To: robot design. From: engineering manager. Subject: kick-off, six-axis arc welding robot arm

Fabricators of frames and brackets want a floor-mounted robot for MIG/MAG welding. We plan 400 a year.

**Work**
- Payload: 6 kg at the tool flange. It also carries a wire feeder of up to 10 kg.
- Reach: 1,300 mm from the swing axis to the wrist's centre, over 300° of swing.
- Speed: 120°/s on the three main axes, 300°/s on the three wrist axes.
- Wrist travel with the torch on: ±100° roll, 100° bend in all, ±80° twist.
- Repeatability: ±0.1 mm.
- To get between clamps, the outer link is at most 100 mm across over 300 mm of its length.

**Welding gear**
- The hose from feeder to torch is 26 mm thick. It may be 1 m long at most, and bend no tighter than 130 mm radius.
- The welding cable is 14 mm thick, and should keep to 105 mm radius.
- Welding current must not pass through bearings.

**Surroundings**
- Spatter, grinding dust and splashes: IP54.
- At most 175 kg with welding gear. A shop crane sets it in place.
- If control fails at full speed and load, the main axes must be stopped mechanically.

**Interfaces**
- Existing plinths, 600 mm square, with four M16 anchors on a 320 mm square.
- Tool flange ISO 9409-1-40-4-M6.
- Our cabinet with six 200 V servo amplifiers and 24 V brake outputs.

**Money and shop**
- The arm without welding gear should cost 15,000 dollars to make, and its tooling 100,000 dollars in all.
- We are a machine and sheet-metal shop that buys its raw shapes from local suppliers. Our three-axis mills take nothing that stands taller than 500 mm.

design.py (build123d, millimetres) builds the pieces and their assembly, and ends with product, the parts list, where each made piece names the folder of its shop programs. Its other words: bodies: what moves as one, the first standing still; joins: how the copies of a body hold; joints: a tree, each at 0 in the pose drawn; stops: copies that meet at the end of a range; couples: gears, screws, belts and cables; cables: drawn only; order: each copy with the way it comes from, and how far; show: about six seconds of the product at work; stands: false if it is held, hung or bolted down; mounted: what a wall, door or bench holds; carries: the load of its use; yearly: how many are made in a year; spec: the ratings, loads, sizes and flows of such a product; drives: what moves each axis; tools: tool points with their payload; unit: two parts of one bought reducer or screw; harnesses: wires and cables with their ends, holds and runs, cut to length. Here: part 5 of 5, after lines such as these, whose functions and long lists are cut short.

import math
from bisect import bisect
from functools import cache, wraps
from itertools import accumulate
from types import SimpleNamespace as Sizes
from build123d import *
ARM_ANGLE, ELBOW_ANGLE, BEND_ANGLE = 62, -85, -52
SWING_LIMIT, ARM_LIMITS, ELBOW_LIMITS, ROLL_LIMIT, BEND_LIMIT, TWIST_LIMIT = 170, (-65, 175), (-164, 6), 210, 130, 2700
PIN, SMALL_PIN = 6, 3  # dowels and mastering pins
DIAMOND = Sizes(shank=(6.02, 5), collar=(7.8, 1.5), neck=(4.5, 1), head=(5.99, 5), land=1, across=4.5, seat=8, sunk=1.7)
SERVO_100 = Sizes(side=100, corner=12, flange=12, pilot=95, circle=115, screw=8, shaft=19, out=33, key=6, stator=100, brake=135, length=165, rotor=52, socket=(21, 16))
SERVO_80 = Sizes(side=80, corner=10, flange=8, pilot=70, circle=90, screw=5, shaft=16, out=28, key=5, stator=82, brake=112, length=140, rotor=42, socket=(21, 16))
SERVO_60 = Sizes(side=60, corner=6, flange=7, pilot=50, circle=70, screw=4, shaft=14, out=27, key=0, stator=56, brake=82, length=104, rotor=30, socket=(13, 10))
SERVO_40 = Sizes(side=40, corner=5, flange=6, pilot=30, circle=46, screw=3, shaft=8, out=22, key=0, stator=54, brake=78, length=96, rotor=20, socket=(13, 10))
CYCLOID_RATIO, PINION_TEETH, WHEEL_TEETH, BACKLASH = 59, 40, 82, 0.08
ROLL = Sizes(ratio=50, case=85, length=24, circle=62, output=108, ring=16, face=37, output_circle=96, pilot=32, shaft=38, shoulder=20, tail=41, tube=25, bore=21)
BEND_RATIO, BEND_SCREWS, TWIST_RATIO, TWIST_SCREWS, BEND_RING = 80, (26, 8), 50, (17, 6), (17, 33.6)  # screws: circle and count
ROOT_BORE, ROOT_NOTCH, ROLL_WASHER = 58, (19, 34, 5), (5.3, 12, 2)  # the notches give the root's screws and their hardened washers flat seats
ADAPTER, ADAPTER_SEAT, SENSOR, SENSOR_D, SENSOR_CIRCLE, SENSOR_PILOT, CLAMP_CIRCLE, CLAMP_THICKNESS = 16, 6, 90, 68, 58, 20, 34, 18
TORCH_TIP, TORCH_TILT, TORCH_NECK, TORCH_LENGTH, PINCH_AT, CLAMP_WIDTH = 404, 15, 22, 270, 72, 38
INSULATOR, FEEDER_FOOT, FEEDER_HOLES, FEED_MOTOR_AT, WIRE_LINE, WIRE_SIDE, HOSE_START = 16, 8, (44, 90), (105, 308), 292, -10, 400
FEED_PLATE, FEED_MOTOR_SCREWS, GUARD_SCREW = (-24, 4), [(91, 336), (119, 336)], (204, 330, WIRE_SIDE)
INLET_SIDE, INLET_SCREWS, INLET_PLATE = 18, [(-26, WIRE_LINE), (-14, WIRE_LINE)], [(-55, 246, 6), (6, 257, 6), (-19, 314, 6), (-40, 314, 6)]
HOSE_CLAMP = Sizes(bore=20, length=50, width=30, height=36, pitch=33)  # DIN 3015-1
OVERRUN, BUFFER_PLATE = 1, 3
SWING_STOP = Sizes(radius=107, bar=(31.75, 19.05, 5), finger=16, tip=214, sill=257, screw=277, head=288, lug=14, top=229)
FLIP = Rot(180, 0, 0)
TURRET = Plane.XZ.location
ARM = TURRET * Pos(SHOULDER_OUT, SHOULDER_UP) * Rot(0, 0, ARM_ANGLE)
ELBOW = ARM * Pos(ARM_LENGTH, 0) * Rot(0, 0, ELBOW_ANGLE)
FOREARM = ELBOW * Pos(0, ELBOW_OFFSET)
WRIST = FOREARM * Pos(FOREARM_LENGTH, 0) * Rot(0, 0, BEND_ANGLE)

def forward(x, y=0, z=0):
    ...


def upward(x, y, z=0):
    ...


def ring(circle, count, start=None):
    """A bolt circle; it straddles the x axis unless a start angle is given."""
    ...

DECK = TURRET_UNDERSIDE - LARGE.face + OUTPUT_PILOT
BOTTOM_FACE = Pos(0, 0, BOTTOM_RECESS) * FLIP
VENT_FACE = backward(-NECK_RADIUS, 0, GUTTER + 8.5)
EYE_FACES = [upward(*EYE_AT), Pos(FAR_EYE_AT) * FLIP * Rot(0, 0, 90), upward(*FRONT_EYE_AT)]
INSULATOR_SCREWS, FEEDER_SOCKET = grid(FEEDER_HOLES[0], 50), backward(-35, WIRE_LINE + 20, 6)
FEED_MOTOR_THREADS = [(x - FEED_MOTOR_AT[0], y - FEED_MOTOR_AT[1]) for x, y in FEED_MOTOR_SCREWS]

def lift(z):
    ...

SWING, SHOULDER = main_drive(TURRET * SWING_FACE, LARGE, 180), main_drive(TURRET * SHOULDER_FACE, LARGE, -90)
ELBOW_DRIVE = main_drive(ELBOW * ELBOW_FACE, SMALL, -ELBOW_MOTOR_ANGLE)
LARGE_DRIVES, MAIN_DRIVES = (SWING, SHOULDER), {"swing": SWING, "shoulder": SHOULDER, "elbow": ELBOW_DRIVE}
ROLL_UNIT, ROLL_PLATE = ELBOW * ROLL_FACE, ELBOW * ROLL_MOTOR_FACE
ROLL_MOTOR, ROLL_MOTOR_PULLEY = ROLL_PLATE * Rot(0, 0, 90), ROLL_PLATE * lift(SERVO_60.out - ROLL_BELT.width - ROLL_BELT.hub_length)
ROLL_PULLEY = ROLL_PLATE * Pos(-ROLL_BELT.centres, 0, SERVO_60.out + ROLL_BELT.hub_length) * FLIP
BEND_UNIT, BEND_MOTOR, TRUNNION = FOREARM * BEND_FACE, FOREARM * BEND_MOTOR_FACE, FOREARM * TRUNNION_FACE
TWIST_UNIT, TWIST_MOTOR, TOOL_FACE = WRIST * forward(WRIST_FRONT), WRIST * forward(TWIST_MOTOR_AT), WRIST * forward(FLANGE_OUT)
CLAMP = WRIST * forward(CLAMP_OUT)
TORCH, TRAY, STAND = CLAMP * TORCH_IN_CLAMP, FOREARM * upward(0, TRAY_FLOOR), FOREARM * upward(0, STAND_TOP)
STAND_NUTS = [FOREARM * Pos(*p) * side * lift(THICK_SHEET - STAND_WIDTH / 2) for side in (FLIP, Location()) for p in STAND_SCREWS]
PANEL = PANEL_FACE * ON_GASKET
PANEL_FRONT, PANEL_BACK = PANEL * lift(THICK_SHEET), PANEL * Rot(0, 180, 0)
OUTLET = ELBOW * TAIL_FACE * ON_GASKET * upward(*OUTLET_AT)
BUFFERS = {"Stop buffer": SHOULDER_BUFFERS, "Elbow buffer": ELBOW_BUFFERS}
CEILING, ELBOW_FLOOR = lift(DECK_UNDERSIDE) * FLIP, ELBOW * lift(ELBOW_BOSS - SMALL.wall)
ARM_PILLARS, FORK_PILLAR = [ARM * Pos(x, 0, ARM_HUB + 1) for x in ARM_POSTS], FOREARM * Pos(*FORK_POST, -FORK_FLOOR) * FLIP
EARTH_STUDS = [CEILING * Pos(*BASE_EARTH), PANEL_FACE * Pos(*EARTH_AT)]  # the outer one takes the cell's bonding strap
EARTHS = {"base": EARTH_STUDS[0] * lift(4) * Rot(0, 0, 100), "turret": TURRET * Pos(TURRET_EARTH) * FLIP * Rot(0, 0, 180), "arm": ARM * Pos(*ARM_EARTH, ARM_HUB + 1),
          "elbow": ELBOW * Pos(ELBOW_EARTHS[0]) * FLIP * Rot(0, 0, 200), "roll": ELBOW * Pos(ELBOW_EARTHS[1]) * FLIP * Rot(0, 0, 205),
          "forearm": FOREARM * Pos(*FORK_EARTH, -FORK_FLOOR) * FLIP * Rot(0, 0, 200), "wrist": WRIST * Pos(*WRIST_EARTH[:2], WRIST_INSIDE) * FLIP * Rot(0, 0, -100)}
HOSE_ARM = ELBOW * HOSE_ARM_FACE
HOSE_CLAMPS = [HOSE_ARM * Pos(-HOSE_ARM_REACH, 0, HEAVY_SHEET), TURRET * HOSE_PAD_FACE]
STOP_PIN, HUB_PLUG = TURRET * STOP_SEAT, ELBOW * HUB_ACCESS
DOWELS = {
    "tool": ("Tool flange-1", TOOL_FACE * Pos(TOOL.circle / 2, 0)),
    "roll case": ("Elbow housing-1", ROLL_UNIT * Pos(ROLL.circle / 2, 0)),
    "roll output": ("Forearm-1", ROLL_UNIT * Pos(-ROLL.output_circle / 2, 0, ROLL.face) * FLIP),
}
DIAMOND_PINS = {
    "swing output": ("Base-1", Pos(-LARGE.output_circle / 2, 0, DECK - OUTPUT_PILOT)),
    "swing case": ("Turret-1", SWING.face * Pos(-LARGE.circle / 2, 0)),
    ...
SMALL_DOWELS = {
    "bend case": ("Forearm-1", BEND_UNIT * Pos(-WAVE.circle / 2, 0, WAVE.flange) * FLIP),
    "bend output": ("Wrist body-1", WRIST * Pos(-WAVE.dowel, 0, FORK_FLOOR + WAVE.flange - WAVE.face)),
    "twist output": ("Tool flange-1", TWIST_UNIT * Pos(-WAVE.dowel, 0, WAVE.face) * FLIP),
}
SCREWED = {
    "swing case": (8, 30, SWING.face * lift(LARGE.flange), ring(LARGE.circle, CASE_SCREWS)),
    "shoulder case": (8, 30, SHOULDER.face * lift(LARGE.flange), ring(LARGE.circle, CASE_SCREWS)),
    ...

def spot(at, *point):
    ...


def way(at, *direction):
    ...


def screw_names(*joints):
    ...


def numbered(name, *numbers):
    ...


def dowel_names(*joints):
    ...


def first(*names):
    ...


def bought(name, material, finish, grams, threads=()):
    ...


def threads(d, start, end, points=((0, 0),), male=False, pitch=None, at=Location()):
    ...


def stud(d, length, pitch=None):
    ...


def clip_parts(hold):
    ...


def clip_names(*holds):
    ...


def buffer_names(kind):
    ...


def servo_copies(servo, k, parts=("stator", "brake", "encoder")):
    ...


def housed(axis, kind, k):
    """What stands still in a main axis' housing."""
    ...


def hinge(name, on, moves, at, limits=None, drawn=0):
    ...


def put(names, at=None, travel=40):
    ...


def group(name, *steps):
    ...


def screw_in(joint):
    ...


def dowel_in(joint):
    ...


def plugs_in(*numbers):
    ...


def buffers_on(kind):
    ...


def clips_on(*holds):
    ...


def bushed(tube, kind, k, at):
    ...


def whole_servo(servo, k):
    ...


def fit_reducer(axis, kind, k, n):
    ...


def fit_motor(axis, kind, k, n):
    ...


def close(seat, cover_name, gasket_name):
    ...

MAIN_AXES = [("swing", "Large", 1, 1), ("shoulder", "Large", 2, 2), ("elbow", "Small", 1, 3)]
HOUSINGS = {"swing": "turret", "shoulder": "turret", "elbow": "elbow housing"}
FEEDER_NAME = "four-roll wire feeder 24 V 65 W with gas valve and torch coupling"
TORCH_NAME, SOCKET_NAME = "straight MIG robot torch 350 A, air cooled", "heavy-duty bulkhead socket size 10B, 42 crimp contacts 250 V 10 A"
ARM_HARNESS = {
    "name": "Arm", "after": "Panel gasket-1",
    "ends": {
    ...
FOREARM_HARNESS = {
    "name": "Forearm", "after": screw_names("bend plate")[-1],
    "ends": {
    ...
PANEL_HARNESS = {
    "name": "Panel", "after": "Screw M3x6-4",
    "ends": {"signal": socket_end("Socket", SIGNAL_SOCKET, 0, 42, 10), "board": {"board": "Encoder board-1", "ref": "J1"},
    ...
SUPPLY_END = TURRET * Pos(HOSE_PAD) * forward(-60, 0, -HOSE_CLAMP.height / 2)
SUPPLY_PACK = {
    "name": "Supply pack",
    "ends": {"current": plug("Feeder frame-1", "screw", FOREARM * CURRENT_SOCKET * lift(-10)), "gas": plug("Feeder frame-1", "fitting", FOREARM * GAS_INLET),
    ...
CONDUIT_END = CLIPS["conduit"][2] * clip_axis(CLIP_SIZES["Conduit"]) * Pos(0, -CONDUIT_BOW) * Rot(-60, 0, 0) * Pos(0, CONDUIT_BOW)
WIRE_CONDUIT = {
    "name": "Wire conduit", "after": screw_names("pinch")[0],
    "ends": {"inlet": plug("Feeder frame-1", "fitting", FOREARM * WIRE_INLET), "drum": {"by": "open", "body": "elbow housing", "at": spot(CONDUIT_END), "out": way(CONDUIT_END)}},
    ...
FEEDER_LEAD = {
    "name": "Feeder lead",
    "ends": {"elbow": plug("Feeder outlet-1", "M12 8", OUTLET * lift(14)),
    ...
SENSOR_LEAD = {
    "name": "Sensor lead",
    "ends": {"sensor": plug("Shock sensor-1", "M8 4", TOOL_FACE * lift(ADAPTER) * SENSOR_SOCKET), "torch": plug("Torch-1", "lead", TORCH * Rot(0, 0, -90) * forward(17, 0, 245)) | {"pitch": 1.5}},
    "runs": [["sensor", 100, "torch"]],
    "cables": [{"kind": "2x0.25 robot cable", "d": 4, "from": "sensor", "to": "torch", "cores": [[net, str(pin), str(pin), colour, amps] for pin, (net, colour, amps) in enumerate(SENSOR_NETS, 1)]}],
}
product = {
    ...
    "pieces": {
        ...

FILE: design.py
        "Tie pillar 25": bought("hexagon spacer M4 x 25, male and female", "steel", "zinc steel", 8, stud(4, 6) + threads(4, 25, 17)),
        "Dowel": {"bought": "ISO2338 6x12"},
        "Diamond pin": bought(f"diamond locating pin with collar, hardened and ground, shank {PIN} p6, head {PIN} g6 with lands {DIAMOND.land} wide", "steel", "steel", 2.4),
        "Small dowel": {"bought": "ISO2338 3x8"},
        "Nose dowel": {"bought": "ISO2338 3x16"},
        "Lock nut": {"bought": "ISO7040 M8"},
        "Earth nut": {"bought": "ISO4032 M6"},
        "Wrist earth nut": {"bought": "ISO4032 M4"},
        "Washer": {"bought": "ISO7089 M6"},
        "Roll washer": bought("hardened washer {} x {} x {}, 300 HV".format(*ROLL_WASHER), "steel C45", "blackened steel", 1.4),
        "Shock sensor": bought("torch shock sensor with break contact 24 V", "aluminium 6061-T6", "#3d332f paint", 680, threads(5, SENSOR, SENSOR - 10, ring(CLAMP_CIRCLE, 4))),
        "Torch": bought(TORCH_NAME, "brass C360", "#34343a plastic", 950),
        "Gas nozzle": bought(TORCH_NAME, "copper", "copper", 90),
        "Feeder frame": bought(FEEDER_NAME, "aluminium A380", "black paint", 3600, threads(5, WIRE_SIDE + 11, WIRE_SIDE + 3, INLET_SCREWS) + threads(5, -15, -28, at=upward(*GUARD_SCREW))),
        "Feeder motor": bought(FEEDER_NAME, "steel", "#bdb590 paint", 2700, threads(6, 4, 16, FEED_MOTOR_THREADS)),
        "Feeder inlet housing": bought(FEEDER_NAME, "PA6-GF30", "#4468a8 plastic", 600),
        "Feeder coupling guard": bought(FEEDER_NAME, "PA6-GF30", "#4468a8 plastic", 300),
        **{f"Set screw {size}": {"bought": f"ISO4026 {size}"} for size in ("M10x10", "M8x10", "M5x6")},
        **{f"Screw M{d}x{length}": {"bought": f"ISO4762 M{d}x{length}"} for d, length, *_ in SCREWED.values()},
    },
    "bodies": {
        "base": ["Base-1"],
        "turret": [*first("Turret", "Hood", "Hood gasket", "Motor cover", "Motor gasket", "Swing stop pin", "Tie pillar 70"), *housed("swing", "Large", 1), *housed("shoulder", "Large", 2),
                   *numbered("Eye bolt", 1, 2, 3), *buffer_names("Stop buffer"), *numbered("Grease nipple", 1, 2), *numbered("Grease plug", 1, 2), "Tie pillar 160-2", "Hose clamp-2",
                   *numbered("Set screw M8x10", 5, 6, 7, 8, 9), *clip_names("swing", "shoulder"), *screw_names("swing stop", "hood", "motor cover", "turret earth", "turret hose")],
        "lower arm": [*first("Lower arm", "Shoulder cover", "Shoulder gasket", "Elbow cover", "Elbow gasket", "Small reducer output", "Small tube seal", "Shoulder thrust ring", "Elbow thrust ring"),
                      "Large reducer output-2", "Large tube seal-2", *buffer_names("Elbow buffer"), *numbered("Tie pillar 45", 1, 2), *clip_names("arm_low", "arm_high"), *dowel_names("shoulder output", "elbow output"),
                      *screw_names("shoulder output", "elbow output", "arm earth", "shoulder cover", "elbow cover")],
        "elbow housing": [*first("Elbow housing", "Side cover", "Side gasket", "Tail cover", "Tail gasket", "Feeder outlet", "Roll unit case", "Roll motor plate", "Roll belt", "Feeder tray",
                                 "Feeder stand", "Feeder insulator", "Feeder frame", "Feeder motor", "Feeder inlet housing", "Inlet plate", "Feeder coupling guard", "Hose arm", "Hose clamp"),
                          *housed("elbow", "Small", 1), *servo_copies(SERVO_60, 1), *clip_names("elbow", "roll", "conduit"), "Grease nipple-3", "Grease plug-3", *numbered("Tie pillar 70", 2, 3),
                          "Set screw M10x10-1", *numbered("Roll washer", *range(1, 9)), *numbered("Lock nut", 1, 2, 3, 4), *numbered("Set screw M8x10", 10, 11, 12, 13, 14), *dowel_names("roll case"),
                          *screw_names("roll case", "roll motor", "roll plate", "side cover", "tail cover", "tray", "stand near", "stand far", "insulator", "feeder", "feed motor", "inlet", "guard",
                                       "elbow earth", "roll earth", "hose arm", "elbow hose")],
        "forearm": [*first("Forearm", "Roll flexspline", "Roll cable tube", "Bend unit case", "Bend outer bearing", "Bend motor plate", "Bend belt", "Trunnion", "Bearing inner ring", "Tie pillar 25"),
                    *(name for part in ("Fork cover", "Fork gasket", "Roll cable bush", "Bend cable bush") for name in numbered(part, 1, 2)), *servo_copies(SERVO_40, 1),
                    *numbered("Roll washer", *range(9, 17)), *dowel_names("roll output", "bend case"), *clip_names("fork"),
                    *screw_names("roll output", "bend case", "bend motor", "bend plate", "trunnion", "belt cover", "cable cover", "forearm earth")],
        "wrist": [*first("Wrist body", "Wrist cap", "Cap gasket", "Wrist nose", "Bend flexspline", "Bend inner bearing", "Bend thrust ring", "Bearing outer ring", "Twist unit case", "Nose dowel", "Wrist earth nut"),
                  *servo_copies(SERVO_40, 2), *dowel_names("bend output"), *screw_names("bend output", "twist motor", "twist case", "wrist cap", "wrist earth")],
        "flange": [*first("Tool flange", "Twist flexspline", "Insulating flange", "Shock sensor", "Torch clamp", "Torch", "Gas nozzle"),
                   *numbered("Washer", 1, 2, 3, 4), *dowel_names("tool", "twist output"), *screw_names("tool flange", "adapter", "sensor", "clamp", "pinch")],
        **{f"{axis} input": [f"{kind} reducer input-{k}", f"{kind} wheel-{k}", *screw_names(f"{axis} wheel")] for axis, kind, k, _ in MAIN_AXES},
        **{f"{axis} rotor": [*servo_copies(MAIN_DRIVES[axis].size.servo, k, ["rotor"]), f"{kind} pinion-{k}", f"{kind} key-{k}", f"Set screw M5x6-{n}"] for axis, kind, k, n in MAIN_AXES},
        "roll input": first("Roll wave generator", "Roll pulley") + screw_names("roll hub"),
        "roll rotor": first("Servo 60 rotor", "Roll motor pulley") + screw_names("roll motor hub"),
        "bend input": first("Bend wave generator", "Bend pulley") + screw_names("bend hub"),
        "bend rotor": ["Servo 40 rotor-1", "Bend pulley-2", *screw_names("bend motor hub")],
        "twist rotor": ["Servo 40 rotor-2", "Twist wave generator-1", *screw_names("twist generator")],
    },
    "joins": [
        ["Large cable tube-1", "Turret-1", "press"], ["Large cable tube-2", "Turret-1", "press"], ["Small cable tube-1", "Elbow housing-1", "press"],
        ["Roll cable tube-1", "Forearm-1", "press"], ["Bearing inner ring-1", "Trunnion-1", "press"],
        *([*dowel_names(joint), host, "press"] for joint, (host, _) in (DOWELS | DIAMOND_PINS | SMALL_DOWELS).items()), ["Nose dowel-1", "Wrist body-1", "press"],
        *([f"{kind} cable bush-{2 * k - end}", f"{tube}-{k}", "press"] for end in (0, 1) for kind, tube, k in (
            ("Large", "Large cable tube", 1), ("Large", "Large cable tube", 2), ("Small", "Small cable tube", 1), ("Roll", "Roll cable tube", 1), ("Bend", "Trunnion", 1))),
        *([f"{kind}-{k}", f"{kind} plate-{k}", "glue"] for kind in BUFFERS for k in (1, 2)),
        ["Roll pulley-1", "Roll wave generator-1", "clamp"], ["Roll motor pulley-1", "Servo 60 rotor-1", "clamp"],
        ["Bend pulley-1", "Bend wave generator-1", "clamp"], ["Bend pulley-2", "Servo 40 rotor-1", "clamp"], ["Torch-1", "Torch clamp-1", "clamp"],
    ],
    "stops": [*({"joint": "swing", "at": side * (SWING_LIMIT + 1), "between": first("Swing stop pin", "Base")} for side in (-1, 1)),
              *({"joint": joint, "at": limits[k - 1] + side * OVERRUN - drawn, "between": [f"{buffer}-{k}", lug]} for k, side in ((1, -1), (2, 1))
                for joint, limits, drawn, buffer, lug in (("shoulder", ARM_LIMITS, ARM_ANGLE, "Stop buffer", "Lower arm-1"), ("elbow", ELBOW_LIMITS, ELBOW_ANGLE, "Elbow buffer", "Elbow housing-1")))],
    # "range" is the bare arm's, and the torch's body clears the fork in all of it; "range_with_torch" is what the controller allows while the hose is on.
    "joints": [
        hinge("swing", "base", "turret", lift(DECK), (-SWING_LIMIT, SWING_LIMIT)),
        hinge("shoulder", "turret", "lower arm", SHOULDER.face, ARM_LIMITS, ARM_ANGLE),
        hinge("elbow", "lower arm", "elbow housing", ELBOW_DRIVE.face, ELBOW_LIMITS, ELBOW_ANGLE),
        hinge("roll", "elbow housing", "forearm", ROLL_UNIT, (-ROLL_LIMIT, ROLL_LIMIT)),
        hinge("bend", "forearm", "wrist", WRIST, (-BEND_LIMIT, BEND_LIMIT), BEND_ANGLE),
        hinge("twist", "wrist", "flange", TWIST_UNIT, (-TWIST_LIMIT, TWIST_LIMIT)),
        *(hinge(f"{axis} input", HOUSINGS[axis], f"{axis} input", drive.face) for axis, drive in MAIN_DRIVES.items()),
        *(hinge(f"{axis} rotor", HOUSINGS[axis], f"{axis} rotor", drive.rotor) for axis, drive in MAIN_DRIVES.items()),
        hinge("roll input", "elbow housing", "roll input", ROLL_UNIT),
        hinge("roll rotor", "elbow housing", "roll rotor", ROLL_MOTOR),
        hinge("bend input", "forearm", "bend input", BEND_UNIT * FLIP),
        hinge("bend rotor", "forearm", "bend rotor", BEND_MOTOR),
        hinge("twist rotor", "wrist", "twist rotor", TWIST_MOTOR),
    ],
    "couples": [
        *({"follows": f"{axis} input", "drive": axis, "ratio": sense * CYCLOID_RATIO, "between": [f"{kind} reducer input-{k}", f"{kind} reducer output-{k}"], "unit": True}
          for (axis, kind, k, _), sense in zip(MAIN_AXES, (-1, -1, 1))),
        *({"follows": f"{axis} rotor", "drive": f"{axis} input", "ratio": -WHEEL_TEETH / PINION_TEETH, "between": [f"{kind} pinion-{k}", f"{kind} wheel-{k}"]} for axis, kind, k, _ in MAIN_AXES),
        {"follows": "roll input", "drive": "roll", "ratio": -ROLL.ratio, "between": first("Roll wave generator", "Roll flexspline"), "unit": True},
        {"follows": "roll rotor", "drive": "roll input", "between": first("Roll motor pulley", "Roll pulley"), "belt": "Roll belt-1"},
        {"follows": "bend input", "drive": "bend", "ratio": -BEND_RATIO, "between": first("Bend wave generator", "Bend flexspline"), "unit": True},
        {"follows": "bend rotor", "drive": "bend input", "between": numbered("Bend pulley", 2, 1), "belt": "Bend belt-1"},
        {"follows": "twist rotor", "drive": "twist", "ratio": -TWIST_RATIO, "between": first("Twist wave generator", "Twist flexspline"), "unit": True},
    ],
    # Torques are the motors' (three times rated at peak) through their gearing, at 85% in the cycloids and 70% in the strain-wave units, up to the reducers' ratings.
    "drives": [{"joint": joint, "by": servo_copies(servo, k, ("stator", "rotor")), "rated": rated, "peak": peak, "speed": speed, "brake": True}
               for joint, servo, k, rated, peak, speed in (("swing", SERVO_100, 1, 390, 1000, 140), ("shoulder", SERVO_100, 2, 390, 1000, 160), ("elbow", SERVO_80, 1, 170, 420, 170),
                                                           ("roll", SERVO_60, 1, 22, 66, 450), ("bend", SERVO_40, 1, 18, 50, 375), ("twist", SERVO_40, 2, 11, 33, 550))],
    "tools": [{"on": "Tool flange-1", "at": spot(TOOL_FACE), "payload_kg": 6}],

    # The torch's hose pack (wire liner, 350 A conductor, gas and the sensor's two cores) comes with the torch, and is only drawn
    # It arches free between its two couplings, and its slack bows out to the far side; the middle point only gives that shape
    "cables": [
        {"d": 26, "finish": "black rubber", "through": [["elbow housing", spot(FOREARM, HOSE_START, WIRE_LINE, WIRE_SIDE), way(FOREARM, 1, 0, 0)],
                                                        ["elbow housing", spot(FOREARM, 772, 214, -220), way(FOREARM, 1, -0.65, 0)],
                                                        ["flange", spot(TORCH, 0, 0, TORCH_LENGTH), way(TORCH, 0, 0, -1)]]},
        # Behind the turret's clamp the supply pack belongs to the cell; the start of its slack loop for the swing is only drawn
        {"d": HOSE_CLAMP.bore, "finish": "black rubber", "through": [["turret", spot(SUPPLY_END, 0, 0, 30), way(SUPPLY_END, 0, 0, -1)], ["base", [-380, 560, HOSE_CLAMP.bore / 2], [0, 1, 0]]]},
        # Likewise the wire conduit behind its clip
        {"d": 10, "finish": "black rubber", "through": [["elbow housing", spot(CONDUIT_END, 0, 0, 30), way(CONDUIT_END, 0, 0, -1)], ["base", [0, 900, 5], [0, 1, 0]]]},
    ],
    "harnesses": [ARM_HARNESS, FOREARM_HARNESS, PANEL_HARNESS, FEEDER_LEAD, SENSOR_LEAD, SUPPLY_PACK, WIRE_CONDUIT],
    "order": [
        put("Base-1"), *plugs_in(1, 2, 3, 4), dowel_in("swing output"), put("V ring seal-1", Location(), 15), put("Drain plug-1", VENT_FACE, 12), put("Tie pillar 160-1", CEILING, 12),
        *(put(f"Earth {part}-{k}", at, 15) for k, at in enumerate(EARTH_STUDS, 1) for part in ("stud", "nut")),
        group("turret", put("Turret-1"), *plugs_in(5, 6, 7, 8, 9), screw_in("turret earth"), *fit_reducer(*MAIN_AXES[0]), *fit_reducer(*MAIN_AXES[1]), *fit_motor(*MAIN_AXES[0]), *fit_motor(*MAIN_AXES[1]),
              *buffers_on("Stop buffer"),
              put(["Tie pillar 70-1", "Tie pillar 160-2"], TURRET * FLIP, 160), put(numbered("Eye bolt", 1, 3), Location())),
        put("@turret", Location(), 80), screw_in("swing output"),
        group("lower arm", put("Lower arm-1"), *buffers_on("Elbow buffer"), put(numbered("Tie pillar 45", 1, 2), ARM, 80), screw_in("arm earth"),
              dowel_in("shoulder output"), dowel_in("elbow output")),
        put("@lower arm", ARM, 60), put("Shoulder thrust ring-1", ARM, 70), screw_in("shoulder output"),
        group("elbow", put("Elbow housing-1"), *plugs_in(10, 11, 12, 13, 14), screw_in("elbow earth"), screw_in("roll earth"), *fit_reducer(*MAIN_AXES[2]),
              dowel_in("roll case"), put(first("Roll unit case", "Roll flexspline", "Roll wave generator"), ROLL_UNIT, 80),
              put(numbered("Roll washer", *range(1, 9)), ROLL_PULLEY, 35), screw_in("roll case"),
              put("Roll pulley-1", ROLL_PULLEY, 200), put(screw_names("roll hub"), HUB_PLUG, 130), put("Set screw M10x10-1", HUB_PLUG, 20),
              put("Roll belt-1", ROLL_PULLEY, 200), put(numbered("Tie pillar 70", 2, 3), ELBOW * FLIP, 180), *fit_motor(*MAIN_AXES[2])),
        put("@elbow", ELBOW * FLIP, 60), put("Elbow thrust ring-1", ARM, 70), screw_in("elbow output"),
        group("forearm", put("Forearm-1"), group("roll tube", *bushed("Roll cable tube-1", "Roll", 1, ROLL_UNIT)), put("@roll tube", ROLL_PULLEY), put("Tie pillar 25-1", FORK_PILLAR),
              screw_in("forearm earth"), dowel_in("roll output"), dowel_in("bend case"),
              group("wrist", put("Wrist body-1"), dowel_in("bend output"), screw_in("wrist earth"), put("Wrist earth nut-1", EARTHS["wrist"], 10)), put("@wrist", FOREARM * forward(0), 145),
              put(first("Bend unit case", "Bend flexspline", "Bend wave generator", "Bend outer bearing", "Bend inner bearing"), FOREARM, 60),
              screw_in("bend case"), put("Bend thrust ring-1", TRUNNION, 120), screw_in("bend output"),
              group("trunnion", *bushed("Trunnion-1", "Bend", 1, TRUNNION), put(first("Bearing inner ring", "Bearing outer ring"), FOREARM)), put("@trunnion", TRUNNION), screw_in("trunnion"),
              put(whole_servo(SERVO_40, 2), TWIST_MOTOR * FLIP, 140), screw_in("twist motor"),
              put("Twist wave generator-1", TWIST_UNIT), screw_in("twist generator"), put("Nose dowel-1", TWIST_UNIT, 10),
              put(first("Twist unit case", "Twist flexspline"), TWIST_UNIT), put("Wrist nose-1", TWIST_UNIT), screw_in("twist case"),
              group("tool flange", put("Tool flange-1"), dowel_in("twist output"), dowel_in("tool")), put("@tool flange", TWIST_UNIT), screw_in("tool flange"),
              group("bend motor", put("Bend motor plate-1"), put(whole_servo(SERVO_40, 1), TRUNNION), screw_in("bend motor"), put("Bend pulley-2", FOREARM), screw_in("bend motor hub")),
              put("@bend motor", FOREARM, 130), put("Bend belt-1", FOREARM), put("Bend pulley-1", FOREARM), screw_in("bend hub"), screw_in("bend plate"), *clips_on("fork")),
        put("@forearm", ROLL_UNIT, 120), put(numbered("Roll washer", 9, 10, 11, 12), FOREARM, 35), put(numbered("Roll washer", 13, 14, 15, 16), TRUNNION, 35),
        *(put(screw, ROLL_UNIT, 27) for screw in screw_names("roll output")),
        group("panel", put("Connector panel-1"), *(put(first(f"{name} housing", f"{name} insert"), PANEL) for name in ("Power socket", "Socket")), screw_in("sockets"),
              put("Brake release button-1", PANEL), put("Button nut-1", PANEL_BACK), put(numbered("Board spacer", 1, 2, 3, 4), PANEL_BACK), put("Encoder board-1", PANEL_BACK), screw_in("board")),
        put("Panel gasket-1", PANEL), put("@panel", PANEL, 60), screw_in("panel"), *clips_on("base", "shoulder", "arm_low", "arm_high", "elbow", "roll"),
        {"put": clip_parts("swing"), "path": [[0, 25, 0], [0, 0, -10], [0, 100, 0]]}, screw_in("swing clip"),
        # The roll's motor covers the screws of the elbow's two clips, so it follows them.
        group("roll motor", put("Roll motor plate-1"), put(whole_servo(SERVO_60, 1), ROLL_PULLEY), screw_in("roll motor"), put("Roll motor pulley-1", ROLL_PLATE), screw_in("roll motor hub")),
        {"put": ["@roll motor"], "path": [[14 * v for v in way(ROLL_PULLEY)], [100 * v for v in way(ELBOW * FLIP)]]}, screw_in("roll plate"),
        put("Bottom gasket-1", BOTTOM_FACE), put("Bottom plate-1", BOTTOM_FACE), screw_in("bottom plate"),
        *close("hood", "Hood-1", "Hood gasket-1"), *close("motor cover", "Motor cover-1", "Motor gasket-1"), put("Eye bolt-2", TURRET * EYE_FACES[1]),
        {"put": ["Swing stop pin-1"], "path": [[0, 0, SWING_STOP.sill + 1 - SWING_STOP.tip], [80 * v for v in way(STOP_PIN)]]}, screw_in("swing stop"),
        *close("shoulder cover", "Shoulder cover-1", "Shoulder gasket-1"), *close("elbow cover", "Elbow cover-1", "Elbow gasket-1"),
        group("tail", put("Tail cover-1"), put("Feeder outlet-1", OUTLET)), *close("tail cover", "@tail", "Tail gasket-1"), *close("side cover", "Side cover-1", "Side gasket-1"),
        *close("belt cover", "Fork cover-1", "Fork gasket-1"), *close("cable cover", "Fork cover-2", "Fork gasket-2"), *close("wrist cap", "Wrist cap-1", "Cap gasket-1"),
        put("Hose arm-1", HOSE_ARM), screw_in("hose arm"), put("Hose clamp-1", HOSE_ARM), screw_in("elbow hose"), put("Hose clamp-2", HOSE_CLAMPS[1]), screw_in("turret hose"),
        put("Feeder tray-1", TRAY), screw_in("tray"), put("Feeder stand-1", TRAY), screw_in("stand near"), screw_in("stand far"),
        put(numbered("Lock nut", 1, 2), STAND_NUTS[0], 15), put(numbered("Lock nut", 3, 4), STAND_NUTS[2], 15), put("Feeder insulator-1", TRAY), screw_in("insulator"),
        put("Feeder frame-1", TRAY, 100), screw_in("feeder"), put("Feeder inlet housing-1", FOREARM * FEEDER_SOCKET, 130), put("Inlet plate-1", FOREARM, 15), screw_in("inlet"),
        put("Feeder motor-1", FOREARM, 60), screw_in("feed motor"), put("Feeder coupling guard-1", TRAY), screw_in("guard"),
        put("Insulating flange-1", CLAMP), put(numbered("Washer", 1, 2, 3, 4), CLAMP), screw_in("adapter"),
        put("Shock sensor-1", CLAMP), screw_in("sensor"), put("Torch clamp-1", CLAMP), screw_in("clamp"),
        put(first("Torch", "Gas nozzle"), TORCH, 230), screw_in("pinch"), *clips_on("conduit"),
    ],
    "show": [
        {"move": {"swing": -35, "shoulder": 25, "elbow": 5, "roll": 40, "bend": -20, "twist": -60}, "seconds": 1.2},
        {"move": {"swing": -14, "shoulder": -4, "elbow": 6.5, "roll": -15, "bend": -2, "twist": -20}, "seconds": 1},
        {"move": {"swing": 0, "shoulder": 0, "elbow": 0, "roll": -15, "bend": 0, "twist": 0}, "seconds": 1.2, "steady": True},
        {"move": {"swing": 14, "shoulder": -4, "elbow": 6.5, "roll": -15, "bend": -2, "twist": 20}, "seconds": 1.2, "steady": True},
        {"move": {"swing": 45, "shoulder": 15, "elbow": 48, "roll": 50, "bend": 25, "twist": 90}, "seconds": 1.2},
        {"move": {"swing": 20, "shoulder": 42, "elbow": -40, "roll": 0, "bend": -5, "twist": 0}, "seconds": 1.2},
        {"move": {"swing": 0, "shoulder": 0, "elbow": 0, "bend": 0}, "seconds": 1},
    ],
    "carries": [{"on": ["Tool flange-1"], "newtons": 60}, {"on": ["Feeder tray-1"], "newtons": 100}],
    "stands": False,
    "mounted": ["Base-1"],
    "spec": {"grams": 156000,
             "volts": 200, "ip": 54, "flows": [{"of": "argon", "bar": 0.5, "in": spot(TORCH, 0, 0, TORCH_LENGTH - 3), "out": spot(TORCH, 4.5, 0, 15), "bore": 2}]},
}
